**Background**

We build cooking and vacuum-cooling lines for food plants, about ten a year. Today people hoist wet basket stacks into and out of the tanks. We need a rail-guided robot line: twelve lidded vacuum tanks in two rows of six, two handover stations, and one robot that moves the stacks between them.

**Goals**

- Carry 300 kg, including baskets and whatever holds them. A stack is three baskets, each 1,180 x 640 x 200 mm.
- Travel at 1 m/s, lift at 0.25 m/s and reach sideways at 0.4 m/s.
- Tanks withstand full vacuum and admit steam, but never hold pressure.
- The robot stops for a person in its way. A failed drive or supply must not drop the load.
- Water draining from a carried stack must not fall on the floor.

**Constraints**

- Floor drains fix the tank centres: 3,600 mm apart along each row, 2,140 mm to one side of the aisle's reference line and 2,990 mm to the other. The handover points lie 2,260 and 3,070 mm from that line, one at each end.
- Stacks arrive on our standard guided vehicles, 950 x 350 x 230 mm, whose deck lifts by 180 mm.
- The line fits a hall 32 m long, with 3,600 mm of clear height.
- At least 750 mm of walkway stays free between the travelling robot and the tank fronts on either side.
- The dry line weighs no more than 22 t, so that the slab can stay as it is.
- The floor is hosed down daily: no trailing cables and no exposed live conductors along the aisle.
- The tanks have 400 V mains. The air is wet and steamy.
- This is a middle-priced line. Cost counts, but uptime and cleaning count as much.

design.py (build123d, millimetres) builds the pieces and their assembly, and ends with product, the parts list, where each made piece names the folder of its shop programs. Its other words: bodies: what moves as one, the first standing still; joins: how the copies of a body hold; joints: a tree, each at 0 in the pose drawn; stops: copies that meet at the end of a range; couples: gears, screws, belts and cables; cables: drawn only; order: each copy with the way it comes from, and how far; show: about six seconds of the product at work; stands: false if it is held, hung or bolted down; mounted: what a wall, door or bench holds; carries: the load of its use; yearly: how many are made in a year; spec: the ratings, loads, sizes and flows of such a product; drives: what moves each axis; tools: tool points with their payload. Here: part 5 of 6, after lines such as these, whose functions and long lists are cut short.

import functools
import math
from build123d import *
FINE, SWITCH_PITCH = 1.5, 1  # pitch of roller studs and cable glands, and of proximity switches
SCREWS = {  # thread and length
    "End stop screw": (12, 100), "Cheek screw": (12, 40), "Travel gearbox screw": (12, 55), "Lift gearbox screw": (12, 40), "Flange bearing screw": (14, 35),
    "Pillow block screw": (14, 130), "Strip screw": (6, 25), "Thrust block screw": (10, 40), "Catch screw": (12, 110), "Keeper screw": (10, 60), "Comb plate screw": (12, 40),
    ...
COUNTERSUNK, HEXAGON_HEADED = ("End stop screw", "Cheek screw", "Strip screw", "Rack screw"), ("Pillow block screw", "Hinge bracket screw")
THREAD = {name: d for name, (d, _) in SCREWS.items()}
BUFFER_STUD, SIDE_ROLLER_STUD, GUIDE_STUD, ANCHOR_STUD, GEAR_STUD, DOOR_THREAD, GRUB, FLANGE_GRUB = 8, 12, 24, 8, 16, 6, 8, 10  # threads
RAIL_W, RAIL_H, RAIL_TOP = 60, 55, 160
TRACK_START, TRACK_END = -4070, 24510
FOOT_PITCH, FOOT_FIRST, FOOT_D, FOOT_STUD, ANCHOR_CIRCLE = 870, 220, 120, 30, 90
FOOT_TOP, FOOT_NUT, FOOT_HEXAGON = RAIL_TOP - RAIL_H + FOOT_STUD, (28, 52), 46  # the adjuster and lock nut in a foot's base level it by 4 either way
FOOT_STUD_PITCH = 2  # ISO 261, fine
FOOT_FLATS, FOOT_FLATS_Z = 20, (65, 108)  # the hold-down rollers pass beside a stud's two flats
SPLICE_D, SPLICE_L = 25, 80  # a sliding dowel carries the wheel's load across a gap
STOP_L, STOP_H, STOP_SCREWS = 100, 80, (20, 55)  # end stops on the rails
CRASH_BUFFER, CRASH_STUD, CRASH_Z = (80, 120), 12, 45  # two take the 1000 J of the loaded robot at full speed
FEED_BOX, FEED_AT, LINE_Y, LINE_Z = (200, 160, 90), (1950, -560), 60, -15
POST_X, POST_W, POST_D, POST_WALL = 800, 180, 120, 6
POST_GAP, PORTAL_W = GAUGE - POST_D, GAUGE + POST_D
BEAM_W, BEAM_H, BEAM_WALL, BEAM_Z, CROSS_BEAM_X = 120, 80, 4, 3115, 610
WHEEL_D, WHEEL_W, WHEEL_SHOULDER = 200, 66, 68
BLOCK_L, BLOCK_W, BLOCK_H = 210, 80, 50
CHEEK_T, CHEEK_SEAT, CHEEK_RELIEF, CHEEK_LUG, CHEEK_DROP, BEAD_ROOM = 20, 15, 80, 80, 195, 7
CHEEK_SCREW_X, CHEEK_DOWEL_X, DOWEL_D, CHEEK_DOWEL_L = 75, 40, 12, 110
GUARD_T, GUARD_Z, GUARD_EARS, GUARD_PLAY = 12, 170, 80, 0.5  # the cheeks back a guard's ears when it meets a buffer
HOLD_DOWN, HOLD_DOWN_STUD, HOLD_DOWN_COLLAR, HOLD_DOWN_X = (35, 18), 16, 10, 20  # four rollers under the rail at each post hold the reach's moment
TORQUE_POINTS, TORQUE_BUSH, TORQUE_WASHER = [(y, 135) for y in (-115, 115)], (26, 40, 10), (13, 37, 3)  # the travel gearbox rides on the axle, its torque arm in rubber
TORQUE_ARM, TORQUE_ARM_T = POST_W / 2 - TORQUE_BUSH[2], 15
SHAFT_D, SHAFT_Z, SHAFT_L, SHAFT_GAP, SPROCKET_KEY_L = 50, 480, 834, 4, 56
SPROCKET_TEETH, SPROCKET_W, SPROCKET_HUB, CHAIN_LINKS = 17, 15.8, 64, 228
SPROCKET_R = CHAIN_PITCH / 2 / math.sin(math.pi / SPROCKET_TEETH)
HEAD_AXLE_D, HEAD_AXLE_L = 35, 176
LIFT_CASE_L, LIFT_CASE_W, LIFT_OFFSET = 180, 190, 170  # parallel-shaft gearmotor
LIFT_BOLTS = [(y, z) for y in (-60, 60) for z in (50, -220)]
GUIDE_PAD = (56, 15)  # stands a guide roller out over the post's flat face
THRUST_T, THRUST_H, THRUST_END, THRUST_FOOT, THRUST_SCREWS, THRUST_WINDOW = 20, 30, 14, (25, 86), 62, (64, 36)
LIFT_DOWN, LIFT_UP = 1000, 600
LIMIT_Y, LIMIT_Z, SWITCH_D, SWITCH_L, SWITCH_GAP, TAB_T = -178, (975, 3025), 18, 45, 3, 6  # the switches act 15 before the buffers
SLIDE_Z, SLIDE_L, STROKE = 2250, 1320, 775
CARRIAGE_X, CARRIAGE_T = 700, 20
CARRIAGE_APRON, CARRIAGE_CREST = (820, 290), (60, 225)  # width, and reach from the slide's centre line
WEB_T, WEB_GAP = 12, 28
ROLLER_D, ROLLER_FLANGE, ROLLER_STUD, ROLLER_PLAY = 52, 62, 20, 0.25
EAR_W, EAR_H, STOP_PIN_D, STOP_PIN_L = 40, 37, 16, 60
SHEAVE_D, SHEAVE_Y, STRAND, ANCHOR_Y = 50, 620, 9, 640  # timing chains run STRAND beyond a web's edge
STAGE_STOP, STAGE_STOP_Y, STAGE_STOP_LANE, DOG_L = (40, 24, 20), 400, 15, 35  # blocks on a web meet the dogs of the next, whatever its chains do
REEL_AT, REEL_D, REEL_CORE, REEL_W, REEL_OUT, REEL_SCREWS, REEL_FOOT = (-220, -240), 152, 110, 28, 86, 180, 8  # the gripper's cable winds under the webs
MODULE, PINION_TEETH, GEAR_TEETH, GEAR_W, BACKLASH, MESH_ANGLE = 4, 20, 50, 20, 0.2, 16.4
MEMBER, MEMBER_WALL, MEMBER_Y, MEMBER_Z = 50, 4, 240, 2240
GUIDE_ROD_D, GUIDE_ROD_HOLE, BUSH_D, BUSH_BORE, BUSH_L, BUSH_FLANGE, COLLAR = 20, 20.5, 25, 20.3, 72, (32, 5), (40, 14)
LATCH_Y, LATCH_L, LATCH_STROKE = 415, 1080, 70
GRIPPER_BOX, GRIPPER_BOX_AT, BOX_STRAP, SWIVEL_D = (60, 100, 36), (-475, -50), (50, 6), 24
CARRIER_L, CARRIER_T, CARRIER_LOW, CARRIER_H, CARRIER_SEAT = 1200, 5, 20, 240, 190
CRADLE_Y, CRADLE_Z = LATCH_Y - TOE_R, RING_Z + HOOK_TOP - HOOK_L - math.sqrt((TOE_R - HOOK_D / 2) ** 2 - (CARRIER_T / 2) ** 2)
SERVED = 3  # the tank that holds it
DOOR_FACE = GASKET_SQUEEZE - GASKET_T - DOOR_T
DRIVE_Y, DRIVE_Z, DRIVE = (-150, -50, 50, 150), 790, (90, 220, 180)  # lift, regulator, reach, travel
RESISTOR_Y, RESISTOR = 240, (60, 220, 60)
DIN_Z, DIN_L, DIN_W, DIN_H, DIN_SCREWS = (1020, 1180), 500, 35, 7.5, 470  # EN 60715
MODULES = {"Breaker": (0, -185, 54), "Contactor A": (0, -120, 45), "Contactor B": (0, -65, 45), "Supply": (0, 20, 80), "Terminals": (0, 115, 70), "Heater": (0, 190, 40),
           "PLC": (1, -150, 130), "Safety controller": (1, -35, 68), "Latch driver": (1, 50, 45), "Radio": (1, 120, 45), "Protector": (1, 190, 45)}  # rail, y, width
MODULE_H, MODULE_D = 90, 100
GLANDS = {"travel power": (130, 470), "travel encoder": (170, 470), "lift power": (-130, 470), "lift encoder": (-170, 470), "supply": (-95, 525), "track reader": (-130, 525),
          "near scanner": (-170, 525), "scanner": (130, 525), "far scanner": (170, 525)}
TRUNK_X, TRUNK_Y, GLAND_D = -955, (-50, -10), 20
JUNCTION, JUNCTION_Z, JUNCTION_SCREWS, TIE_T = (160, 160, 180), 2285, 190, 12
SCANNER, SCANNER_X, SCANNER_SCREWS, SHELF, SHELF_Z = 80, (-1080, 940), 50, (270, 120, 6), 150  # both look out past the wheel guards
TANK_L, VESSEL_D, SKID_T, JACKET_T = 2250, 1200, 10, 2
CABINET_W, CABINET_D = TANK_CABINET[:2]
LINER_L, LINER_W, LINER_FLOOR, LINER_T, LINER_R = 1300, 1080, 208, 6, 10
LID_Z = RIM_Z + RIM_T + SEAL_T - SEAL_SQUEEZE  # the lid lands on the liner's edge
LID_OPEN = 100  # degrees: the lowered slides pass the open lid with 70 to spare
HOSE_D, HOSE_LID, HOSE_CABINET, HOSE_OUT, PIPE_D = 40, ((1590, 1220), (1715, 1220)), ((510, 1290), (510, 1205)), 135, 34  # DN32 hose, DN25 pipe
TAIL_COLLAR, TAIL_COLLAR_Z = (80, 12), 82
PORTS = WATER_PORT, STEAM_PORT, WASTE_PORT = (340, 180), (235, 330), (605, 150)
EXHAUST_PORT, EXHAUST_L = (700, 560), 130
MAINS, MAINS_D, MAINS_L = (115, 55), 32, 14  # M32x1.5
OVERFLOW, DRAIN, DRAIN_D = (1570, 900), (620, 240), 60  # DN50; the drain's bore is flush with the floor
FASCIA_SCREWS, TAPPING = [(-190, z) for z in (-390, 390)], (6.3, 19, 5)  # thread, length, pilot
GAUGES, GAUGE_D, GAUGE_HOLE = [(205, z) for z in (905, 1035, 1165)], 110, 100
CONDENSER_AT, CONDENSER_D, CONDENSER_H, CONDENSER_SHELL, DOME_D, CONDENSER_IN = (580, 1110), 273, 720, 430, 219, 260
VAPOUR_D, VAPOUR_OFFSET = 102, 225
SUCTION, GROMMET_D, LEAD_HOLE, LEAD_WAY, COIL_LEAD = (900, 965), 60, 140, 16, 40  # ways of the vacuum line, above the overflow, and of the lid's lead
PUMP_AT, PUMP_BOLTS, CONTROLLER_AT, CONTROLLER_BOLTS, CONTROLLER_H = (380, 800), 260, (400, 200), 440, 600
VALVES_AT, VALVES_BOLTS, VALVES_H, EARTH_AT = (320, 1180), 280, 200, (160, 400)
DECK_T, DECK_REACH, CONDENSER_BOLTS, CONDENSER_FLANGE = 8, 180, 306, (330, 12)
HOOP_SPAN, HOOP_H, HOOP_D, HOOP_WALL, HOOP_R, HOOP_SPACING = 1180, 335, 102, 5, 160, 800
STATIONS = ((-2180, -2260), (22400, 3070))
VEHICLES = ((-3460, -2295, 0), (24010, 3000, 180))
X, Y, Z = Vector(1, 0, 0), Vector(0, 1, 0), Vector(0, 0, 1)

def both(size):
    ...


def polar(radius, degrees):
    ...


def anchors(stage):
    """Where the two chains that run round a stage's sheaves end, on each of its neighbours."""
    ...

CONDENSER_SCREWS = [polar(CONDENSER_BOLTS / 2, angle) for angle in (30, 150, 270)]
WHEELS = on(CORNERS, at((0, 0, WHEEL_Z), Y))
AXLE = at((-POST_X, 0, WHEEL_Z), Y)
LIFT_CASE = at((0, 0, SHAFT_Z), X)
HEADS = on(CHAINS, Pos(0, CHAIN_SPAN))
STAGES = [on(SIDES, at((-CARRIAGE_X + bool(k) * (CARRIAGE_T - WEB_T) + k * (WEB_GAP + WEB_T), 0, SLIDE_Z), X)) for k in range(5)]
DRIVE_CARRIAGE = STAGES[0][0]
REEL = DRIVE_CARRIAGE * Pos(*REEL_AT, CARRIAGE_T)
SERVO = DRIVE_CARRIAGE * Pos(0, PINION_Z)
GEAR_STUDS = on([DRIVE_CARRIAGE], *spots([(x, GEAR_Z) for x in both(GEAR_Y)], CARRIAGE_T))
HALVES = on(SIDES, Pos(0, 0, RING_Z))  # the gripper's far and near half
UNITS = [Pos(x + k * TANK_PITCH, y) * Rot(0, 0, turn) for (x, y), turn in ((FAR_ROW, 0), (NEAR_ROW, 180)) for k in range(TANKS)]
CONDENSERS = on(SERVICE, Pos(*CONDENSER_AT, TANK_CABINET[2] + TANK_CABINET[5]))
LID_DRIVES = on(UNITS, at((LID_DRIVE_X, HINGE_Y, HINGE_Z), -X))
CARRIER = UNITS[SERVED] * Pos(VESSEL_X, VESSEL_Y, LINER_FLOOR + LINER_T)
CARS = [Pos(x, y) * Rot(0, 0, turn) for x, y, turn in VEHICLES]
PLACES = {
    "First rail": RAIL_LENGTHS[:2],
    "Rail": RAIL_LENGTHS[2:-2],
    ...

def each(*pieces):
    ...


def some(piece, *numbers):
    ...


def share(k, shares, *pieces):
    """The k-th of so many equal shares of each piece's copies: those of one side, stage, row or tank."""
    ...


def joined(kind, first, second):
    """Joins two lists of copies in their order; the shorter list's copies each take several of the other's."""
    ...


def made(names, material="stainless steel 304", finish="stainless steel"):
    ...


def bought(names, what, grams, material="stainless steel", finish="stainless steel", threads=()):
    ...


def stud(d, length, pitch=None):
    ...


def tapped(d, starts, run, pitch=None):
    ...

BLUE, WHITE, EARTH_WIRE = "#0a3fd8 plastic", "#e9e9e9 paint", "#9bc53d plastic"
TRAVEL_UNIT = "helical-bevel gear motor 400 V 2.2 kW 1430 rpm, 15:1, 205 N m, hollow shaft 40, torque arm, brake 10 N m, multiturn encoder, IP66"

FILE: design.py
LIFT_UNIT = "flat helical gear motor 400 V 3 kW 1430 rpm, 42:1, 800 N m, hollow shaft 50, brake 40 N m, multiturn encoder, IP66"
REACH_UNIT = "right-angle servo gear motor 400 V 0.75 kW 3000 rpm, 45:1, 85 N m, brake 3 N m, multiturn encoder, IP67"
LID_UNIT = "right-angle gear motor 400 V 0.37 kW, 1.5 rpm, 1500 N m, hollow shaft 50, brake 5 N m, encoder"
LATCH_UNIT = "electric linear actuator 24 V, 500 N, 50 mm/s, stroke 70, self-locking, with end switches and Hall encoder"
WHEEL_UNIT = "sealed ball bearing 6012-2RS, 60 x 95 x 18"
FLANGE_UNIT = "flanged bearing unit UCF210, shaft 50, bolts 111 apart, stainless"
PILLOW_UNIT = "pillow block UCP207, shaft 35, 47.6 high, bolts 127 apart, stainless"
CONDENSER_UNIT = "upright condenser unit DN250, water-cooled, with two valves"
DRAIN_UNIT = "weld-in drain valve DN50 with flange"
BREAKER_UNIT = "vacuum-breaking solenoid valve DN25, normally open, 24 V 12 W, with swan neck"
PANEL_UNIT = "touch display 7 inch, 24 V 8 W, snap-in"
VEHICLE_UNIT = "under-ride guided vehicle 950 x 350 x 230 for 300 kg, with a deck that lifts 180, complete"

pieces = {
    **made("First rail, Rail, Last rail, End stop, Left post, Right post, Post cap, Top beam, Cross beam, Base beam, Foot block, Wheel guard, End bulkhead, Middle bulkhead, "
           "Tray bearer, Head bar, Stand off, Post tie, Buffer bracket, Switch tab, Scanner shelf, Side shelf, Inner cheek, Outer cheek, Drive carriage, Idle carriage, Guide pad, "
           "Thrust block, Lift arm, Arm lug, Comb plate, Chain comb, Chain keeper, Hanger flange, Hanger, Upper ring, Lower ring, Ring stub, Gripper bar, Upper spine, Lower spine, "
           "Centre tie, Box strap, Guide rod, Latch beam, Actuator lug, Carrier runner, Carrier side, Carrier end, Drip tray, Tray strip, Basket locator, Cabinet shell, Cabinet roof, "
           "Cabinet floor, Cabinet frame, Cabinet door, Skid, Service shell, Service roof, Service frame, Service door, Fascia, Exhaust stub, Jacket, Jacket back, Liner, Suction end, "
           "Drain end, Liner rib, Rim, Lid plate, Lid hood, Lid gable, Lid guide, Tail collar, Hinge shaft, Hinge pad, Hinge bracket, Hinge housing, Drive plate, Hoop, Hoop foot, "
           "Head saddle, Strip shim, Long band, Short band, Overflow band, Suction band, Band corner, Lid rib, Condenser deck"),
    **made("Hook", "stainless steel 316"),
    **made("Wheel, Drive axle, Lift shaft, Head axle, Gear stud, Guide strip", "stainless steel 420"),
    **made("Rack, Rack gear, Pinion", "alloy steel 42CrMo4", "nickel"),
    **made("Roller track, Sheave pin", "wear steel 450 HB", "nickel"),
    **made("First web, Second web, Third web, Load web, Stage stop, Cross member", "structural steel S355", "nickel"),
    **made("Latch bush", "acetal (POM)", "white plastic"),
    **made("Mounting plate", "aluminium 5052-H32", "aluminium"),
    **made("Cabinet gasket, Service gasket", "foam", "#4d7fd6 plastic"),  # closed-cell silicone sponge
    **made("Lid seal", "foam", "#77797c plastic"),  # food-grade closed-cell silicone sponge
    **{name: {"bought": f"ISO{10642 if name in COUNTERSUNK else 4017 if name in HEXAGON_HEADED else 4762} M{d}x{length} with thread lock", "material": "stainless steel",
              "finish": "stainless steel"} for name, (d, length) in SCREWS.items()},
    **{name: {"bought": f"ISO4026 M8x{length} with thread lock"} for name, length in (("Pillow block grub screw", 8), ("Collar set screw", 10), ("Sprocket set screw", 16))},
    "Flange bearing grub screw": {"bought": f"ISO4026 M{FLANGE_GRUB}x10 with thread lock"},
    **{name: {"bought": what, "material": "stainless steel", "finish": "stainless steel"} for name, what in (
        ("Pillow block washer", "ISO7089 M14"), ("Comb plate washer", "ISO7089 M12"), ("Take-up nut", "ISO4032 M14"), ("Gear stud nut", "ISO4032 M16"),
        ("Fascia screw", f"TAPPING {TAPPING[0]}x{TAPPING[1]}"))},
    "Cheek dowel": {"bought": f"ISO2338 {DOWEL_D}x{CHEEK_DOWEL_L}"},
    **bought("Stop pin", f"hardened dowel pin {STOP_PIN_D} m6 x {STOP_PIN_L}, martensitic stainless, ISO 8734", 93),
    **bought("Rail dowel", f"dowel pin {SPLICE_D} m6 x {SPLICE_L}, stainless, ISO 2338", 308),
    **bought("Stage dog", f"socket set screw M{ROLLER_STUD}x1.5 x {DOG_L} with thread lock", 75, threads=stud(ROLLER_STUD, DOG_L, FINE)),
    **bought("Rail foot", f"levelling foot M{FOOT_STUD}x{FOOT_STUD_PITCH} with thread lock, stud A2-70 with flats {FOOT_FLATS}, solid base 120 with adjuster, lock nut and two anchor holes", 2030,
             threads=[{**stud(FOOT_STUD, 0, FOOT_STUD_PITCH)[0], "from": [0, 0, FOOT_NUT[1]], "to": [0, 0, FOOT_TOP]}]),
    **bought("First code strip, Code strip, Last code strip", "position code strip 25 wide, self-adhesive, off the roll", 90, "PET", "light grey plastic"),
    **bought("Lift code strip", "position code strip 25 wide, self-adhesive, off the roll", 60, "PET", "light grey plastic"),
    **bought("Track reader, Lift reader", "safe position sensor for a code strip, 24 V 3 W, IP67, safety fieldbus", 260, "aluminium", "dark grey plastic"),
    **bought("Feed box", "floor terminal box IP67 for the line cable of a contactless supply, 60 A 25 kHz", 2600, "aluminium", "light grey paint"),
    **bought("Wheel bearing inner ring", WHEEL_UNIT, 125),
    **bought("Wheel bearing outer ring", WHEEL_UNIT, 295),
    **bought("Gear bearing inner ring", "BEARING 6204", 28),
    **bought("Gear bearing outer ring", "BEARING 6204", 78),
    **bought("Side roller", "sealed cam follower 40 x 14, stud M12 x 20 with thread lock", 150, threads=stud(SIDE_ROLLER_STUD, 20)),
    **bought("Thrust roller", "sealed cam follower 30 x 14, static 9 kN, stud M12 x 20 with thread lock", 95, threads=stud(SIDE_ROLLER_STUD, THRUST_T)),
    **bought("Hold-down roller", "sealed eccentric cam follower 35 x 18 with a long collar, static 18 kN, stud M16x1.5 x 20 with thread lock", 210,
             threads=stud(HOLD_DOWN_STUD, CHEEK_T, FINE)),
    **bought("Guide roller", "sealed crowned cam follower 62 x 29, full complement, static 70 kN, stud M24x1.5 x 35 with thread lock", 800,
             threads=[{**stud(GUIDE_STUD, GUIDE_PAD[1] + CARRIAGE_T, FINE)[0], "from": [0, 0, -GUIDE_PAD[1]]}]),
    **bought("Slide roller", "sealed flanged cam follower 52, full complement, static 37 kN, short stud M20x1.5 with thread lock", 480,
             finish="#0a3fd8 paint", threads=stud(ROLLER_STUD, WEB_T - 0.5, FINE)),
    **bought("Chain sheave", "leaf chain sheave 50 with a sealed needle bearing, bore 12, static 11 kN", 180),
    **bought("Cable reel", "flat spring cable reel with a slip ring of 12 poles, 4 A, for 3.5 m of reeling cable 7", 2600, "aluminium", "aluminium"),
    **bought("Outer anchor, Inner anchor", "leaf chain anchor with an M8 stud", 20, threads=stud(ANCHOR_STUD, 11)),
    **bought("Lift buffer", "polyurethane buffer 40 x 20 with an M8 stud", 45, "rubber", "#c9c9c4 plastic", stud(BUFFER_STUD, 1.5 * BUFFER_STUD)),

    **bought("Travel buffer", "cellular polyurethane crane buffer 80 x 120, 700 J, with an M12 stud", 420, "rubber", "#c9c9c4 plastic", stud(CRASH_STUD, 1.5 * CRASH_STUD)),
    **bought("Torque bush", "torque arm buffer 40, rubber NBR on a steel sleeve", 35, "rubber", "black rubber"),
    **bought("Torque washer", "large washer ISO 7093 M12, 13 x 37 x 3", 22),
    **bought("Tray seal", "bonded seal M5, 5.7 x 10 x 1, stainless and EPDM", 0.4),
    **bought("Tray cock", "weld-in drain cock G3/4", 350),
    **bought("Axle key", "parallel key DIN6885 A 12 x 8 x 70", 51),
    **bought("Hinge key", "parallel key DIN6885 A 14 x 9 x 125", 120),
    **bought("Lift key", "parallel key DIN6885 A 14 x 9 x 70", 66),
    **bought("Sprocket key", "parallel key DIN6885 A 14 x 9 x 56", 52),
    **bought("Head key", "parallel key DIN6885 A 10 x 8 x 56", 34),
    **bought("Pinion circlip, Bush circlip", "shaft circlip DIN 471 25 x 1.2, groove 23.9 x 1.3", 2, "spring steel"),
    **bought("Gear circlip", "shaft circlip DIN 471 20 x 1.2, groove 19 x 1.3", 1.3, "spring steel"),
    **bought("Beam cap", "ribbed end cap for square tube 40 x 3", 6, "PE", "light grey plastic"),
    **bought("Cable bush, Carriage bush", "ribbed rubber cable bush 14 for a hole of 22", 7, "rubber", "black rubber"),
    **bought("Keeper spacer", "spacer sleeve 18 x 10.5 x 32", 42),
    **bought("Limit switch nut, Centre switch nut, Home switch nut, Basket switch nut", "thin lock nut M18x1", 8, threads=tapped(SWITCH_D, [(0, 0, 0)], Z * 4, SWITCH_PITCH)),
    **bought("Sheave circlip", "shaft circlip DIN 471 12 x 1, groove 11.5 x 1.1", 0.5, "spring steel"),
    **bought("Cabinet door screw, Service door screw", "shoulder screw DIN 923 M6, shoulder 8 x 6", 7,
             threads=[{**stud(DOOR_THREAD, 0)[0], "from": [0, 0, DOOR_FACE], "to": [0, 0, DOOR_FACE - 9]}]),
    **bought("Robot earth stud, Tank earth stud", "weld-on earthing boss 25 with an M8 stud and nut", 32),
    **bought("Hinge pin", "spring pin ISO 8752 6 x 60", 9),
    **bought("Valve block", "manifold of three solenoid valves 24 V 12 W, normally shut, for water, steam (with an orifice for 40 kg/h) and the pump's seal water", 9000),
    **bought("Rod washer", "large washer ISO 7094 M8, 9 x 28 x 3", 13),
    **bought("Latch collar", "set collar 20 x 40 x 14", 100, threads=tapped(GRUB, [(0, GUIDE_ROD_D / 2, COLLAR[1] / 2)], Y * 10)),
    **bought("Actuator pin", "spring pin ISO 8752 6 x 20", 3),
    **bought("Travel gearbox", TRAVEL_UNIT, 21000, "cast iron", WHITE, tapped(12, [(TORQUE_ARM, *point) for point in TORQUE_POINTS], X * -TORQUE_ARM_T)),
    **bought("Lift gearbox", LIFT_UNIT, 33000, "cast iron", WHITE, tapped(12, [(x, y, -LIFT_CASE_L / 2) for x, y in LIFT_BOLTS], Z * 24)),
    **{name: entry for axis, unit in (("Travel", TRAVEL_UNIT), ("Lift", LIFT_UNIT)) for name, entry in {
        **bought(f"{axis} output", unit, 2500), **bought(f"{axis} motor", unit, 21000, "aluminium", WHITE), **bought(f"{axis} brake", unit, 5000, "steel", WHITE),
        **bought(f"{axis} encoder", unit, 350, "aluminium", "black paint")}.items()},
    **bought("Reach gearbox", REACH_UNIT, 5200, "aluminium", "aluminium"),
    **bought("Reach servo", REACH_UNIT, 3900, "aluminium", WHITE),
    **bought("Reach output", REACH_UNIT, 650),
    **bought("Flange bearing", FLANGE_UNIT, 2100),
    **bought("Flange bearing inner ring", FLANGE_UNIT, 350, threads=tapped(FLANGE_GRUB, [(0, SHAFT_D / 2, 42.6)], Y * 6.2)),
    **bought("Pillow block", PILLOW_UNIT, 1380),
    **bought("Pillow block inner ring", PILLOW_UNIT, 220, threads=tapped(GRUB, [(0, HEAD_AXLE_D / 2, 35.9)], Y * 5.5)),
    **bought("Drive sprocket", "sprocket 16B-2, 17 teeth, bore 50, keyway 14", 3700, threads=tapped(GRUB, [(-SHAFT_D / 2, 0, 0)], X * -16)),
    **bought("Head sprocket", "sprocket 16B-2, 17 teeth, bore 35, keyway 10", 3800, threads=tapped(GRUB, [(-HEAD_AXLE_D / 2, 0, 0)], X * -16)),
    **bought("Lift chain", f"roller chain 16B-2, duplex, {CHAIN_LINKS} pitches, nickel-plated", 31100, "steel", "nickel"),
    **bought("Fall catch", "spring-applied rail brake for a 60 strip, 15 kN, released by a coil 24 V 30 W", 4900),
    **bought("Latch actuator", LATCH_UNIT, 680),
    **bought("Latch actuator rod", LATCH_UNIT, 220),
    **bought("Lift limit switch, Centre switch", "inductive proximity sensor M18x1, 24 V, 8 mm", 55, threads=stud(SWITCH_D, SWITCH_L, SWITCH_PITCH)),
    **bought("Home switch", "photoelectric sensor M18x1, 24 V, background suppressed beyond 210 mm", 55, threads=stud(SWITCH_D, SWITCH_L, SWITCH_PITCH)),
    **bought("Basket switch", "ultrasonic sensor M18x1, 24 V, 30 to 400 mm", 55, threads=stud(SWITCH_D, SWITCH_L, SWITCH_PITCH)),
    **bought("Safety scanner", "safety laser scanner 24 V 4 W, 5 m field", 670, "aluminium", "light grey paint", tapped(5, [(0, y, 0) for y in both(SCANNER_SCREWS / 2)], Z * -12)),
    **bought("Power pickup", "contactless power supply pick-up 560 V DC 6 kW", 19000, "resin and ferrite", "light grey plastic"),
    **bought("Pickup regulator", "pick-up regulator 560 V DC 11 A", 3000, "aluminium", "dark grey plastic"),
    **bought("Lift inverter", "inverter 4 kW 9.5 A, DC link input, braking chopper, safe torque off, brake output", 2900, "aluminium", "dark grey plastic"),
    **bought("Travel inverter", "inverter 3 kW 7.3 A, DC link input, safe torque off, brake output", 2700, "aluminium", "dark grey plastic"),
    **bought("Servo drive", "servo drive 1 kW 3.5 A, DC link input, safe torque off, brake output", 2200, "aluminium", "dark grey plastic"),
    **bought("Braking resistor", "braking resistor 100 ohm, 2.5 kW at 25% duty", 1500, "aluminium", "aluminium"),
    **{name: bought(name, what + ", clips on a DIN rail", grams, "PC", "light grey plastic")[name] for name, what, grams in (
        ("Breaker", "isolator and DC circuit breaker 16 A", 380), ("Contactor A", "DC contactor 20 A, coil 24 V", 420), ("Contactor B", "DC contactor 20 A, coil 24 V", 420),
        ("Supply", "DC converter 560 V to 24 V 20 A", 1200), ("Terminals", "terminal block set 24 V and earth", 200), ("Heater", "cabinet heater 24 V 30 W, self-limiting", 250),
        ("PLC", "PLC 24 V, 24 inputs, 16 outputs, fieldbus", 550), ("Safety controller", "two-channel safety controller 24 V with speed monitors and safety fieldbus", 350),
        ("Latch driver", "twin DC motor driver 24 V 5 A", 180), ("Radio", "wireless master for fieldbus and safety fieldbus 24 V", 250),
        ("Protector", "electronic circuit breaker 24 V, 16 channels of 1 to 6 A", 260))},
    **bought("Cabinet fan", "filter fan 24 V 6 W, 60 m3/h, IP55, snap-in 125 x 125", 450, "ABS", "light grey plastic"),
    **bought("Air outlet", "louvred exhaust filter, IP55, snap-in 125 x 125", 120, "ABS", "light grey plastic"),
    **bought("DIN rail", f"top-hat rail EN 60715 35 x 7.5, {DIN_L} long", 170, "steel", "zinc steel"),
    **bought("Cable gland", "cable gland M20x1.5", 35, threads=stud(GLAND_D, 9, FINE)),
    **bought("Gland nut", "lock nut M20x1.5 for glands", 12, threads=tapped(GLAND_D, [(0, 0, 0)], Z * 6, FINE)),
    **bought("Junction box", "terminal box 160 x 160 x 180 IP66, with plugs and radio aerial", 2400),
    **bought("Carriage box", "field distribution box 24 V IP67, M12 plugs", 600),
    **bought("Gripper box", "field distribution box 24 V IP67, M12 plugs, with a swivel cable grip", 380),
    **bought("Robot stop button, Tank stop button", "emergency stop button 22 mm, 40 mm head, twist release, 2 NC, snap-in", 70, "PA6", "#d01818 plastic"),
    **bought("Start button", "push button 22 mm, 1 NO, green, snap-in", 35, "PA6", "#127a3a plastic"),
    **bought("Lid button", "push button 22 mm, 1 NO, black, snap-in", 35, "PA6", "black plastic"),
    **bought("Tank aerial", "flat radio aerial 2.4 GHz for a 22 mm hole, snap-in", 45, "PA6", "light grey plastic"),
    **bought("Safety edge", "pressure-sensitive safety edge EN ISO 13856-2, 24 V, as a frame, self-adhesive", 2400, "silicone", "light grey plastic"),
    **bought("Level probe", "hygienic level and temperature transmitter 24 V, sealed thread M18x1, long neck", 420, threads=stud(SWITCH_D, LINER_T + 2, SWITCH_PITCH)),
    **bought("Door handle", "recessed snap-in pull for a cut-out 50 x 110", 40, "PA6", "light grey plastic"),
    **bought("Touch panel", PANEL_UNIT, 550, "ABS", "black plastic"),
    **bought("Touch screen", PANEL_UNIT, 40, "glass", "#3f9be8 plastic"),
    **bought("Gauge", "flush pressure gauge 100 with mounting clips", 520, finish="white paint"),
    **bought("Service port", "weld-in socket G3/4", 230),
    **bought("Jacket port", "weld-in overflow socket G3/4, 60 long, with a check valve that vacuum shuts", 460),
    **bought("Blind port", "weld-in socket G3/4 with a blanking plug", 280),
    **bought("Mains inlet", "power inlet connector 400 V 16 A, five poles, keyed, M32x1.5", 160, threads=stud(MAINS_D, MAINS_L, FINE)),
    **bought("Mains inlet nut", "earthing lock nut M32x1.5", 25, threads=tapped(MAINS_D, [(0, 0, 0)], Z * 7, FINE)),
    **bought("Grommet", "rubber grommet 34 for a hole of 60", 25, "rubber", "black rubber"),
    **bought("Lead grommet, Hood grommet", "rubber grommet 5 for a hole of 16", 4, "rubber", "black rubber"),
    **bought("Gable bush", "ribbed rubber cable bush 5 for a hole of 16", 4, "rubber", "black rubber"),
    **bought("Hose nipple", "weld-in hose nipple DN32", 230),
    **bought("Suction nipple", "weld-in hose nipple DN32, 125 long", 390),
    **bought("Hose tail", "weld-in hose tail DN32 on two short-radius elbows", 750),
    **bought("Condenser", CONDENSER_UNIT, 75000, threads=tapped(THREAD["Condenser screw"], [(x, y, 0) for x, y in CONDENSER_SCREWS], Z * CONDENSER_FLANGE[1])),
    **bought("Condenser valve handle", CONDENSER_UNIT, 40, "PA6", BLUE),
    **bought("Drain valve", DRAIN_UNIT, 4500),
    **bought("Drain valve handle", DRAIN_UNIT, 40, "PA6", BLUE),
    **bought("Safety valve", "weight-loaded relief valve DN25, opens at 5 mbar, on a weld-in bend", 2300),
    **bought("Vacuum breaker", BREAKER_UNIT, 1900),
    **bought("Vacuum breaker coil", BREAKER_UNIT, 900, "PA6", "black plastic"),
    **bought("Vacuum pump", "liquid-ring vacuum pump 400 V 3 kW, 100 m3/h, with air ejector, check valve and separator", 58000, "cast iron", "#2c5aa0 paint"),
    **bought("Tank controller", "tank control box 400 V 10 A, with main switch, circuit breakers, RCD, PLC, safety relay, radio, vacuum transmitter, pump starter and lid inverter",
             22000, "steel", "light grey paint"),
    **bought("Lid gearmotor", LID_UNIT, 42000, "cast iron", "#2c5aa0 paint"),
    **bought("Lid output", LID_UNIT, 2000),
    **bought("Hinge bush", "flanged plain bush 50 x 55 x 50, flange 63, plastic", 35, "acetal (POM)", "light grey plastic"),
    **bought("Vehicle", VEHICLE_UNIT, 60000, finish="white paint"),
    **bought("Vehicle deck", VEHICLE_UNIT, 9000, finish="white paint"),
    **bought("Vehicle hub", VEHICLE_UNIT, 800),
    **bought("Vehicle tyre, Vehicle bumper", VEHICLE_UNIT, 550, "rubber", "black rubber"),
    **bought("Vehicle castor", VEHICLE_UNIT, 180),
    **bought("Vehicle display", VEHICLE_UNIT, 150, "PC", "black plastic"),
    **bought("Vehicle stop button", VEHICLE_UNIT, 40, "PA6", "#d01818 plastic"),
    **bought("Vehicle start button", VEHICLE_UNIT, 20, "PA6", "#127a3a plastic"),
    **bought("Vehicle lamp", VEHICLE_UNIT, 10, "PC", "#e8c020 plastic"),
    **bought("Basket", "perforated stacking basket 1180 x 640 x 200", 14000),
}
for clip in ("Pinion circlip", "Bush circlip", "Gear circlip", "Sheave circlip"):
    pieces[clip]["flexible"] = True
pieces["Basket"]["prop"] = True

HANDS, TANK_COUNT = ("left", "right"), len(UNITS)
CARRIAGES, WEBS = ("Drive carriage", "Idle carriage"), (None, "First web", "Second web", "Third web", "Load web")
LID_WELDMENT = ("Lid plate", "Lid rib", "Lid gable", "Lid hood", "Lid guide", "Hose tail", "Tail collar", "Safety valve", "Vacuum breaker", "Vacuum breaker coil")
VEHICLE_PIECES = [name for name in PLACES if name.startswith("Vehicle")]
POSTS = ["Left post-1", "Right post-1", "Left post-2", "Right post-2"]
BY_RAIL = (1, 2, 2, 1)  # the rail, top beam or base beam at each corner


def link(stage, side):
    return "gripper" if stage == 4 else f"{HANDS[side]} section {stage}" if stage else f"{HANDS[side]} carriage"


def on_stage(stage, side, *names):
    """The copies of pieces that several stages carry."""
    carriers = {"Roller track": (1, 2, 3, 4), "Slide roller": (0, 1, 2, 3), "Outer anchor": (0, 1, 2), "Inner anchor": (2, 3, 4), "Stage dog": (2, 3, 4),
                **dict.fromkeys(("Sheave pin", "Chain sheave", "Sheave circlip", "Stage stop"), (1, 2, 3))}
    return [name for piece in names or carriers if stage in carriers[piece] for name in share(2 * carriers[piece].index(stage) + side, 2 * len(carriers[piece]), piece)]


def corner_welds(tank):
    """Each corner plate lies between a long band and a short one."""
    mine = functools.partial(share, tank, TANK_COUNT)
    short = mine("Short band", "Suction band")
    return joined("weld", mine("Band corner"), mine("Long band", "Overflow band")) + joined("weld", mine("Band corner"), short[:2] * 2 + short[2:] * 2)


bodies = {
    "floor": [],
    "portal": each("Left post", "Right post", "Post cap", "Top beam", "Cross beam", "Base beam", "Foot block", "Wheel guard", "End bulkhead", "Middle bulkhead", "Tray bearer", "Head bar",
                   "Stand off", "Post tie", "Buffer bracket", "Switch tab", "Scanner shelf", "Inner cheek", "Outer cheek", "Cheek dowel", "Cheek screw", "Wheel bearing outer ring",
                   "Hold-down roller", "Cable bush", "Head saddle", "Take-up nut", "Pillow block washer", "Strip shim", "Limit switch nut", "Robot earth stud", "Side shelf",
                   "Torque bush", "Torque washer", "Track reader", "Track reader screw", "Lift code strip", "Tray seal", "Tray cock",
                   "Side roller", "Travel gearbox", "Travel motor", "Travel brake", "Travel encoder", "Travel gearbox screw", "Lift gearbox",
                   "Lift motor", "Lift brake", "Lift encoder", "Lift gearbox screw", "Flange bearing", "Flange bearing screw", "Pillow block", "Pillow block screw", "Lift chain",
                   "Guide strip", "Strip screw", "Lift buffer", "Lift limit switch", "Drip tray", "Tray strip", "Tray screw", "Basket locator", "Cabinet shell", "Cabinet roof",
                   "Cabinet floor", "Cabinet frame", "Cabinet gasket", "Cabinet door", "Cabinet door screw", "Robot stop button", "Mounting plate", "Cabinet screw", "Lift inverter",
                   "Pickup regulator", "Servo drive", "Travel inverter", "Braking resistor", "Drive screw", "DIN rail", "DIN rail screw", *MODULES, "Cable gland", "Gland nut",
                   "Cabinet fan", "Air outlet", "Junction box", "Junction box screw", "Power pickup", "Pickup screw", "Safety scanner", "Scanner screw"),
    "drive axle": [*some("Wheel", 1, 2), *some("Wheel bearing inner ring", 1, 2, 5, 6), *each("Drive axle", "Axle key", "Travel output")],
    **{f"wheel {k}": [f"Wheel-{k}", *some("Wheel bearing inner ring", k, k + 4)] for k in (3, 4)},
    "lift shaft": each("Lift output", "Lift shaft", "Lift key", "Sprocket key", "Flange bearing inner ring", "Flange bearing grub screw", "Drive sprocket") + share(0, 2, "Sprocket set screw"),
    **{f"{hand} head": share(k, 2, "Head axle", "Head key", "Head sprocket", "Pillow block inner ring", "Pillow block grub screw") + share(2 + k, 4, "Sprocket set screw") for k, hand in enumerate(HANDS)},
    **{link(0, k): each(CARRIAGES[k]) + on_stage(0, k) + share(
        k, 2, "Guide pad", "Guide roller", "Thrust block", "Thrust roller", "Thrust block screw", "Fall catch", "Catch screw", "Lift reader", "Lift reader screw", "Lift arm", "Arm lug",
        "Levelling screw", "Comb plate", "Comb plate washer", "Comb plate screw", "Chain comb", "Keeper spacer", "Chain keeper", "Keeper screw", "Stop pin") for k in (0, 1)},
    **{link(stage, k): share(k, 2, WEBS[stage]) + on_stage(stage, k) for stage in (1, 2, 3) for k in (0, 1)},
    "pinion": each("Reach output", "Pinion", "Pinion circlip"),
    **{f"gear {k + 1}": share(k, 2, "Rack gear", "Gear bearing outer ring") for k in (0, 1)},
    "gripper": each("Load web", "Cross member", "Hanger flange", "Hanger", "Hanger screw", "Upper ring", "Lower ring", "Ring stub", "Gripper bar", "Upper spine", "Lower spine", "Centre tie",
                    "Basket switch", "Basket switch nut", "Guide rod", "Rod washer", "Rod screw", "Latch collar", "Collar set screw", "Latch actuator", "Box strap", "Gripper box",
                    "Gripper box screw") + on_stage(4, 0) + on_stage(4, 1) + share(0, 2, "Actuator lug", "Actuator pin"),
    **{f"latch {k + 1}": share(k, 2, "Latch beam", "Beam cap", "Latch bush", "Bush circlip", "Hook", "Latch actuator rod") + share(2 + k, 4, "Actuator lug", "Actuator pin") for k in (0, 1)},
    **{f"lid {k + 1}": share(k, TANK_COUNT, *LID_WELDMENT, "Hood grommet", "Gable bush", "Hinge shaft", "Hinge key", "Hinge pin", "Lid output") for k in range(TANK_COUNT)},
    **{f"vehicle {k + 1}": share(k, 2, *VEHICLE_PIECES) for k in (0, 1)},
    "stack": each("Carrier runner", "Carrier side", "Carrier end", "Basket"),
}
bodies["left carriage"] += each("Gear stud", "Gear stud nut", "Gear bearing inner ring", "Gear circlip", "Reach gearbox", "Reach servo", "Reach gearbox screw", "Centre switch",
                                "Centre switch nut", "Carriage box", "Carriage box screw", "Carriage bush", "Cable reel", "Reel screw", "Home switch", "Home switch nut")
bodies["left section 1"] += each("Rack", "Rack screw")

joins = [
    *joined("press", "Rail dowel", each("First rail", "Rail")),
    *joined("glue", each("First code strip", "Code strip", "Last code strip"), each("First rail", "Rail", "Last rail")[::2]), *joined("glue", "Lift code strip", "Right post"),
    *joined("weld", "Post cap", POSTS * 2), *joined("weld", "Foot block", share(0, 2, "Post cap")), *joined("weld", "Wheel guard", each("Foot block") * 2),
    *joined("weld", some("Base beam", *BY_RAIL), share(0, 2, "Wheel guard")), *joined("weld", some("Top beam", *BY_RAIL), POSTS),
    *joined("weld", "Cross beam", each("Top beam") * 2), *joined("weld", "End bulkhead", POSTS), *joined("weld", "Middle bulkhead", "Base beam"),
    *joined("weld", "Tray bearer", each("End bulkhead") * 2), *joined("weld", "Head bar", POSTS[:2] * 2 + POSTS[2:] * 2), *joined("weld", each("Stand off", "Post tie"), POSTS[:2] * 2 + POSTS),
    *joined("weld", some("Buffer bracket", 1, 2, 4, 3), POSTS), *joined("weld", share(1, 2, "Buffer bracket"), each("Top beam") * 2),
    *joined("weld", "Switch tab", POSTS[:1]), ["Scanner shelf-1", "End bulkhead-2", "weld"], *joined("weld", "Side shelf", "Base beam"),
    *joined("press", "Cable bush", some("End bulkhead", *[1] * len(GLANDS), 2)), *joined("press", "Cheek dowel", "Foot block"), *joined("press", "Wheel bearing inner ring", each("Wheel") * 2),
    *joined("weld", "Lift arm", each(*CARRIAGES)), *joined("weld", "Guide pad", each(*CARRIAGES)), *joined("weld", "Arm lug", "Lift arm"), *joined("weld", "Chain comb", "Comb plate"),
    *joined("press", "Stop pin", each(*CARRIAGES)), *joined("press", "Carriage bush", "Drive carriage"), *joined("weld", "Stage stop", each(*WEBS[1:4])),
    *joined("weld", "Roller track", each(*WEBS[1:])), *joined("weld", "Sheave pin", each(*WEBS[1:4])), *joined("weld", "Cross member", each("Load web") * 2),
    *joined("press", "Gear bearing outer ring", "Rack gear"), *joined("press", "Gear bearing inner ring", "Gear stud"),
    *joined("weld", "Hanger flange", "Hanger"), *joined("weld", "Hanger", some("Gripper bar", 2, 1, 2, 1)), *joined("weld", "Gripper bar", "Upper ring"),
    [*each("Upper ring"), "weld"], [*each("Lower ring"), "weld"], *joined("weld", "Ring stub", "Upper ring"), *joined("weld", "Ring stub", "Lower ring"),
    *joined("weld", "Upper spine", each("Gripper bar") * 2), *joined("weld", "Lower spine", each("Lower ring") * 2), *joined("weld", "Centre tie", "Lower spine"),
    *joined("weld", "Hook", "Latch beam"), *joined("weld", "Actuator lug", each("Gripper bar", "Latch beam")), *joined("press", "Latch bush", "Latch beam"),
    *joined("press", "Beam cap", "Latch beam"), *joined("press", "Actuator pin", "Actuator lug"), *joined("press", "Actuator pin", each("Latch actuator", "Latch actuator rod")),
    *joined("weld", "Robot earth stud", each("Cabinet floor", "Cabinet door")), *joined("weld", "Basket locator", "Drip tray"),
    *joined("weld", each("Tray strip", "Tray cock"), "Drip tray"), *joined("weld", "Box strap", "Gripper bar"),
    *joined("weld", each("Carrier runner", "Carrier end"), each("Carrier side") * 4),
    *joined("rests", ["Basket-1"], "Carrier runner"), *joined("rests", each("Basket")[1:], each("Basket")[:-1]),
    *joined("weld", each("Cabinet roof", "Cabinet floor", "Cabinet frame"), "Cabinet shell"),
    *joined("snap", "Robot stop button", "Cabinet door"), *joined("snap", each("Cabinet fan", "Air outlet"), "Cabinet shell"),
    *[[f"{name}-1", f"DIN rail-{row + 1}", "snap"] for name, (row, _, _) in MODULES.items()],
    *[join for kind, host, guests in (
        ("weld", "Skid", ("Service shell", "Jacket", "Jacket back", "Suction end", "Drain end", "Liner rib", "Drive plate", "Tank earth stud")),
        ("weld", "Service shell", ("Service roof", "Service frame", "Fascia", "Service port", "Blind port", "Exhaust stub", "Hose nipple", "Drive plate", "Condenser deck")),
        ("weld", "Liner", ("Suction end", "Drain end", "Liner rib", "Long band", "Overflow band", "Jacket port", "Rim")),
        ("weld", "Rim", ("Suction end", "Drain end", "Hinge pad")),
        ("weld", "Jacket", ("Rim", "Jacket back", "Hinge pad")),
        ("weld", "Jacket back", ("Rim", "Jacket port")),
        ("weld", "Hinge bracket", ("Hinge housing",)),
        ("weld", "Drain end", ("Drain valve",)),
        ("weld", "Service roof", ("Condenser deck",)),
        ("weld", "Suction end", ("Suction nipple", "Suction band")),
        ("weld", "Lid plate", ("Lid rib", "Lid gable", "Lid hood", "Hose tail", "Safety valve", "Vacuum breaker")),
        ("weld", "Hinge shaft", ("Lid gable",)),
        ("weld", "Hose tail", ("Tail collar",)),
        ("weld", "Hoop", ("Hoop foot",)),
        ("glue", "Rim", ("Lid seal", "Safety edge")),
        ("press", "Hinge housing", ("Hinge bush",)),
        ("press", "Hinge shaft", ("Hinge pin",)),
        ("snap", "Fascia", ("Touch panel", "Tank stop button", "Start button", "Lid button", "Tank aerial")),
        ("snap", "Service shell", ("Gauge", "Grommet", "Lead grommet")),
        ("snap", "Lid hood", ("Hood grommet",)),
        ("snap", "Service door", ("Door handle",))) for guest in guests for join in joined(kind, guest, host)],
    *joined("weld", "Lid guide", each("Lid gable")[1::2]), *joined("press", "Gable bush", each("Lid gable")[::2]),
    *[join for k, end in enumerate(("Drain end", "Suction end", "Drain end")) for join in joined("weld", each("Short band")[k::3], end)],
    *[join for k in range(TANK_COUNT) for join in corner_welds(k)],
]


def joint(name, kind, base, moves, origin, axis, span=None, **more):
    return {"name": name, "type": kind, "on": base, "moves": moves, "at": origin, "axis": axis, **({"range": span} if span else {}), **more}


def stage_joint(stage, side):
    return "reach" if (stage, side) == (1, 0) else f"{HANDS[side]} stage {stage}"


def toward(frame, way):
    return (frame * Pos(way)).position - frame.position


BUFFER_TIP = STOP_L + CRASH_BUFFER[1] + GUARD_T + BLOCK_L / 2 + POST_X
TRAVEL = [TRACK_START + BUFFER_TIP, TRACK_END - BUFFER_TIP]
VEHICLE_RUNS = [abs(station[0] - vehicle[0]) for station, vehicle in zip(STATIONS, VEHICLES)]
AT_STATION = {"travel": STATIONS[0][0]}
IN_TANK, ON_HOOPS = (feet + CARRIER_SEAT - CRADLE_Z for feet in (LINER_FLOOR + LINER_T, HOOP_H + HOOP_D / 2))  # the lift at which the hooks bear
TIMED = [(1, 0), (2, 0), (3, 0), (4, 0), (3, 1), (2, 1), (1, 1)]  # stage and side, as the timing chains pass the stroke on

# The safety controller lets the robot travel only with its gripper centred, and reach out only lifted, at a station's place on the code strip, with that tank's lid
# reported open and that side's field clear. Over a tank it ends the lift at -700, which leaves the gripper's ring 40 above the liner.
joints = [
    joint("travel", "slide", "floor", "portal", (0, 0, RAIL_TOP), X, TRAVEL),
    joint("drive axle", "hinge", "portal", "drive axle", AXLE.position, Y),
    *[joint(f"wheel {k}", "hinge", "portal", f"wheel {k}", WHEELS[k - 1].position, Y) for k in (3, 4)],
    joint("lift", "slide", "portal", "left carriage", DRIVE_CARRIAGE.position, Z, [-LIFT_DOWN, LIFT_UP], after={**AT_STATION, "reach": STROKE}),  # the hooks go below the tray only beside it
    joint("right lift", "slide", "portal", "right carriage", STAGES[0][1].position, Z, [-LIFT_DOWN, LIFT_UP]),
    joint("lift shaft", "hinge", "portal", "lift shaft", LIFT_CASE.position, X),
    *[joint(f"{hand} head", "hinge", "portal", f"{hand} head", head.position, X) for hand, head in zip(HANDS, HEADS)],
    # "reach" is the first section's stroke; the gripper goes four times as far, 3100 each way
    joint("reach", "slide", link(0, 0), link(1, 0), STAGES[1][0].position, Y, both(STROKE), after=AT_STATION),
    *[joint(stage_joint(stage, side), "slide", link(stage - 1, side), link(stage, side), STAGES[stage][side].position, Y, both(STROKE)) for stage, side in sorted(TIMED[1:])],
    joint("pinion", "hinge", "left carriage", "pinion", SERVO.position, X),
    *[joint(f"gear {k + 1}", "hinge", "left carriage", f"gear {k + 1}", place.position, X) for k, place in enumerate(GEAR_STUDS)],
    *[joint(f"latch {k + 1}", "slide", "gripper", f"latch {k + 1}", PLACES["Latch beam"][k].position, toward(half, Y), [0, LATCH_STROKE]) for k, half in enumerate(HALVES)],
    *[joint(f"lid {k + 1}", "hinge", "floor", f"lid {k + 1}", LID_DRIVES[k].position, toward(unit, -X), [0, LID_OPEN]) for k, unit in enumerate(UNITS)],
    *[joint(f"vehicle {k + 1}", "slide", "floor", f"vehicle {k + 1}", car.position, toward(car, X), [0, VEHICLE_RUNS[k]], loose=True) for k, car in enumerate(CARS)],
    joint("stack", "slide", "floor", "stack", CARRIER.position, Z, [0, LIFT_UP - IN_TANK], loose=True, after={f"lid {SERVED + 1}": LID_OPEN}),
]

couples = [
    *[{"follows": name, "drive": "travel", "ratio": math.degrees(2 / WHEEL_D), "between": [f"Wheel-{k}", f"Rail-{BY_RAIL[k - 1]}"], "friction": True}
      for name, k in (("drive axle", 1), ("wheel 3", 3), ("wheel 4", 4))],
    {"follows": "lift shaft", "drive": "lift", "ratio": -math.degrees(1 / SPROCKET_R), "between": ["Drive sprocket-1", "Chain comb-1"], "belt": "Lift chain-1"},
    {"follows": "right lift", "drive": "lift shaft", "ratio": -math.radians(SPROCKET_R), "between": ["Chain comb-2", "Drive sprocket-2"], "belt": "Lift chain-2"},
    *[{"follows": f"{hand} head", "drive": "lift shaft", "between": [f"Head sprocket-{k}", f"Drive sprocket-{k}"], "belt": f"Lift chain-{k}"} for hand, k in zip(HANDS, (1, 2))],
    # toward either end of the stroke the rack runs off one gear, and the other drives it on
    {"follows": "gear 1", "drive": "reach", "ratio": math.degrees(2 / (MODULE * GEAR_TEETH)), "between": ["Rack gear-1", "Rack-1"]},
    {"follows": "pinion", "drive": "gear 1", "ratio": -GEAR_TEETH / PINION_TEETH, "between": ["Pinion-1", "Rack gear-1"]},
    {"follows": "gear 2", "drive": "pinion", "ratio": -PINION_TEETH / GEAR_TEETH, "between": ["Rack gear-2", "Pinion-1"]},
    *[{"follows": stage_joint(*follower), "drive": stage_joint(*driver), "ratio": 1, "cable": True} for driver, follower in zip(TIMED, TIMED[1:])],
]

stops = [
    {"joint": "travel", "at": TRAVEL[0], "between": ["Wheel guard-5", "Travel buffer-1"]},
    {"joint": "travel", "at": TRAVEL[1], "between": ["Wheel guard-8", "Travel buffer-3"]},
    {"joint": "lift", "at": -LIFT_DOWN, "between": ["Drive carriage-1", "Lift buffer-1"]},
    {"joint": "lift", "at": LIFT_UP, "between": ["Drive carriage-1", "Lift buffer-5"]},
    {"joint": "reach", "at": STROKE, "between": ["First web-1", "Stop pin-1"]},
    {"joint": "reach", "at": -STROKE, "between": ["First web-1", "Stop pin-2"]},
    *[{"joint": stage_joint(stage, side), "at": end, "between": [dog, stop]} for stage, side in TIMED if stage > 1
      for end, dog, stop in zip(both(STROKE if side else -STROKE), on_stage(stage, side, "Stage dog"), on_stage(stage - 1, side, "Stage stop"))],
    *[{"joint": f"latch {k}", "at": 0, "between": [f"Latch bush-{2 * k}", f"Latch collar-{2 * k}"]} for k in (1, 2)],
    *[{"joint": f"latch {k}", "at": LATCH_STROKE, "between": [f"Latch bush-{2 * k}", f"Upper ring-{k}"]} for k in (1, 2)],
]

drives = [
    {"joint": "travel", "by": ["Travel gearbox-1", "Travel output-1"], "rated": 2000, "peak": 3200, "speed": 1000, "brake": True},
    {"joint": "lift", "by": ["Lift gearbox-1", "Lift output-1"], "rated": 11400, "peak": 17000, "speed": 250, "brake": True},
    {"joint": "reach", "by": ["Reach gearbox-1", "Reach output-1"], "rated": 2100, "peak": 4200, "speed": 100, "brake": True},  # 400 mm/s at the gripper
    *[{"joint": f"latch {k}", "by": [f"Latch actuator-{k}", f"Latch actuator rod-{k}"], "rated": 500, "peak": 600, "speed": 50, "brake": True} for k in (1, 2)],
    *[{"joint": f"lid {k}", "by": [f"Lid gearmotor-{k}", f"Lid output-{k}"], "rated": 1500, "peak": 1800, "speed": 9, "brake": True} for k in range(1, TANK_COUNT + 1)],
]


def cable(d, *runs, finish="#b9bcc0 plastic"):
    return {"d": d, "finish": finish, "through": [point for run in runs for point in run]}


def through(body, frame, *stations):
    """Places and directions that are given in a frame."""
    return [[body, (frame * Pos(place)).position, toward(frame, Vector(way).normalized())] for place, way in stations]


def laid(body, d, *corners, frame=Location()):
    """Straight runs, with a bend of three and a half diameters at each corner."""
    corners = [Vector(corner) for corner in corners]
    ways = [(b - a).normalized() for a, b in zip(corners, corners[1:])]
    stations = [(corners[0], ways[0])]
    for corner, before, after in zip(corners[1:], ways, ways[1:]):
        leg = 3.5 * d * math.tan(math.radians(before.get_angle(after)) / 2)
        stations += [(corner - before * leg, before), (corner + after * leg, after)]
    return through(body, frame, *stations, (corners[-1], ways[-1]))


def lead(body, d, *corners, frame=Location(), **finish):
    return cable(d, laid(body, d, *corners, frame=frame), **finish)


def hanging(body, start, end):
    """The foot of a loop that hangs between two upright strands."""
    start, end = Vector(start), Vector(end)
    return through(body, Location(), (start, -Z), ((start + end - Z * (end - start).length) / 2, end - start), (end, Z))


def line_cable():
    """One loop along the whole track, from the feed box and back."""
    x, y = FEED_AT[0], FEED_AT[1] + FEED_BOX[1] / 2
    out, back = ([(u, y, 30), (u, y + 90, LINE_Z), (u, -LINE_Y, LINE_Z), (end, -LINE_Y, LINE_Z), (end, LINE_Y, LINE_Z)] for u, end in ((x - 10, TRACK_START), (x + 10, TRACK_END)))
    return lead("floor", 12, *out, *reversed(back))


def terminal(name, k):
    """The k-th terminal on the front of a drive or module, in columns of five."""
    front = MODULE_D if name in MODULES else RESISTOR[2] if name == "Braking resistor" else DRIVE[2]
    return (PLACES[name][0] * Pos(10 * (k // 5) - 15, 8 * (k % 5) - 16, front)).position


def jumper(k):
    """Takes the next free terminal of each of its two units."""
    start, end = (terminal(name, sum(name in ends for ends in JUMPERS[:k])) for name in JUMPERS[k])
    lane = min(start.X, end.X) - 16 - 5 * (k % 10)
    return lead("portal", 4, start, (lane, start.Y, start.Z), (lane, end.Y, end.Z), end, finish="black plastic")


def down_from(name, k, y):
    """From a terminal, down in front of the drives."""
    start, lane = terminal(name, k), LANE_X - 8 * (k % 5)
    return [start, (lane, start.Y, start.Z), (lane, y, 600)]


def from_cabinet(gland, d, inside, x, *outside):
    """Down from a unit to its gland, along the base to x, and on to its load."""
    y, z = GLANDS[gland]
    return lead("portal", d, *inside, (Vector(inside[-1]).X, y, z), (x, y, z), *outside)


def over_sheave(stage, side, x, y):
    """Half a turn round a sheave, from the outer strand to the inner."""
    out, r = math.copysign(1, x), SHEAVE_D / 2
    return through(link(stage, side), STAGES[stage][side], *[((x + out * across, y, WEB_T / 2 - along), (out * along, 0, across)) for along, across in (polar(r, a) for a in range(0, 181, 45))])


def timing_chain(stage, side, k):
    """Leaf chain AL322, 9 kN, from the stage before, round this stage's sheave, to the stage after."""
    x, y = anchors(stage)[k]
    return cable(6, through(link(stage - 1, side), STAGES[stage][side], ((x, y, (WEB_T - SHEAVE_D) / 2), X * -x)), over_sheave(stage, side, math.copysign(SHEAVE_Y, -x), y),
                 through(link(stage + 1, side), STAGES[stage][side], ((x, y, (WEB_T + SHEAVE_D) / 2), X * x)), finish="steel")


def gripper_cables():
    """From the reel's core, at a radius of eight diameters, to the swivel on the gripper's box, and on to both actuators and the basket's sensor."""
    (x, y), high = GRIPPER_BOX_AT, SLIDE_Z + REEL_AT[1]
    plugs = x + GRIPPER_BOX[0] / 2
    return [cable(7, through("left carriage", REEL, ((0, 0, REEL_OUT + REEL_CORE / 2 + 3.5), X)), through("gripper", Location(), ((x, y - SWIVEL_D / 2, high), Y))),
            *[lead("gripper", 6, (plugs, y + side * 30, LATCH_PLUG), (-300, y + side * 30, LATCH_PLUG), *[(u, side * (MEMBER_Y + 30), LATCH_PLUG) for u in (-300, -20)]) for side in (-1, 1)],
            lead("gripper", 5, (plugs, y, LATCH_PLUG), (-100, y, LATCH_PLUG), (0, 0, LATCH_PLUG), PLACES["Basket switch"][0].position + Z * SWITCH_L)]


def right_carriage_cable(lane, *end):
    """Over the top beam, and down in a loop to the right carriage."""
    y, top, drop = POST_GAP / 2 - 3 - lane, BEAM_Z + BEAM_H / 2 + 3, 195 - lane
    return cable(5, laid("portal", 5, (TRUNK_X + 30, 60 - lane, JUNCTION_FOOT + JUNCTION[1]), (TRUNK_X + 30, 60 - lane, JUNCTION_Z + 110), (-FALL_X, y, JUNCTION_Z + 110),
                         (-POST_X, y, JUNCTION_Z + 200), (-POST_X, y, top), (POST_X - 110 - lane, y, top), (POST_X - 110 - lane, -drop, top), (POST_X + 30, -drop, top),
                         (POST_X + 30, -drop, BOX_FOOT)),
                 hanging("right carriage", (POST_X + 30, -drop, LOOP_Z), (CARRIAGE_X + 5, -drop, LOOP_Z)),
                 laid("right carriage", 5, (drop, -CARRIAGE_APRON[1], -5), *[(drop + x, z, -5) for x, z in end], frame=STAGES[0][1]))

def tank_hoses(k):
    """Vessel > condenser > pump > separator > exhaust stub and waste port; water and steam ports > valve block > blue hoses > lid."""
    unit, lid = UNITS[k], f"lid {k + 1}"
    hose = functools.partial(lead, "floor", frame=unit, finish="black rubber")
    (pump_x, pump_y), (x, y), (column_x, column_y) = PUMP_AT, VALVES_AT, CONDENSER_AT
    pump_top, valve_top, wall, roof = SKID_T + 300, SKID_T + VALVES_H, CABINET_D - JACKET_T, CONDENSERS[k].position.Z
    sump, vapour, pot = roof - CONDENSER_IN, column_y + VAPOUR_OFFSET, (pump_x - 55, pump_y + 180)
    return [
        *[cable(HOSE_D, through("floor", unit, ((u, CABINET_D + 6, z), Y), ((u + HOSE_OUT, CABINET_D + HOSE_OUT, z + 20), X),
                                ((tail_x - 480, CABINET_D + HOSE_OUT - 25, z + 20), (1, -0.1, 0))),
                through(lid, unit, ((tail_x - 70, tail_y + 160, (z + 4 * HOSE_CABINET[0][1]) / 5), (0.65, -1, 0.15)), ((tail_x, tail_y, LID_Z + LINER_T + TAIL_COLLAR_Z + TAIL_COLLAR[1] + 4), -Z)), finish=BLUE)
          for (u, z), (tail_x, tail_y) in zip(HOSE_CABINET, HOSE_LID)],
        hose(HOSE_D, (CABINET_W - 15, *SUCTION), (column_x, *SUCTION), (column_x, vapour, SUCTION[1]), (column_x, vapour, roof - 60)),
        hose(HOSE_D, (column_x - 80, column_y, sump), (column_x - 80, column_y, 900), (pump_x + 55, pump_y + 180, 650), (pump_x + 55, pump_y + 180, pump_top)),
        hose(DRAIN_D, (*pot, pump_top), (*pot, EXHAUST_PORT[1]), (EXHAUST_PORT[0], y + 70, EXHAUST_PORT[1]), (EXHAUST_PORT[0], CABINET_D - 30, EXHAUST_PORT[1])),
        hose(25, (pot[0], pot[1] + 60, pump_top - 55), (pot[0], y - 30, pump_top - 55), (WASTE_PORT[0], y - 30, pump_top - 55), (WASTE_PORT[0], vapour, WASTE_PORT[1]),
             (WASTE_PORT[0], wall, WASTE_PORT[1])),
        hose(25, (WATER_PORT[0], wall, WATER_PORT[1]), (WATER_PORT[0], y + 50, WATER_PORT[1])),
        hose(25, (STEAM_PORT[0], wall, STEAM_PORT[1]), (STEAM_PORT[0], y, STEAM_PORT[1]), (STEAM_PORT[0], y, valve_top)),
        hose(12, (pump_x, y - 50, SKID_T + 150), (pump_x, pump_y + 230, SKID_T + 150)),
        *[hose(25, (x + v, y, valve_top), (x + v, y, z), (u, vapour, z), (u, CABINET_D - 14, z)) for v, (u, z) in zip((30, 90), HOSE_CABINET)],
        *[hose(4, (u, 45, z), (x - v, y - 30, z), (x - v, y - 30, valve_top)) for v, (u, z) in zip((45, 15), GAUGES)],
        hose(4, (GAUGES[2][0], 45, GAUGES[2][1]), (column_x - 60, column_y - 80, GAUGES[2][1]), (column_x - 60, column_y - 80, sump)),
        hose(4, (column_x - 30, CONTROLLER_AT[1] + 80, SKID_T + CONTROLLER_H), (column_x - 30, CONTROLLER_AT[1] + 80, sump - 100), (column_x - 30, column_y - 80, sump - 100),
             (column_x - 30, column_y - 80, sump)),
    ]
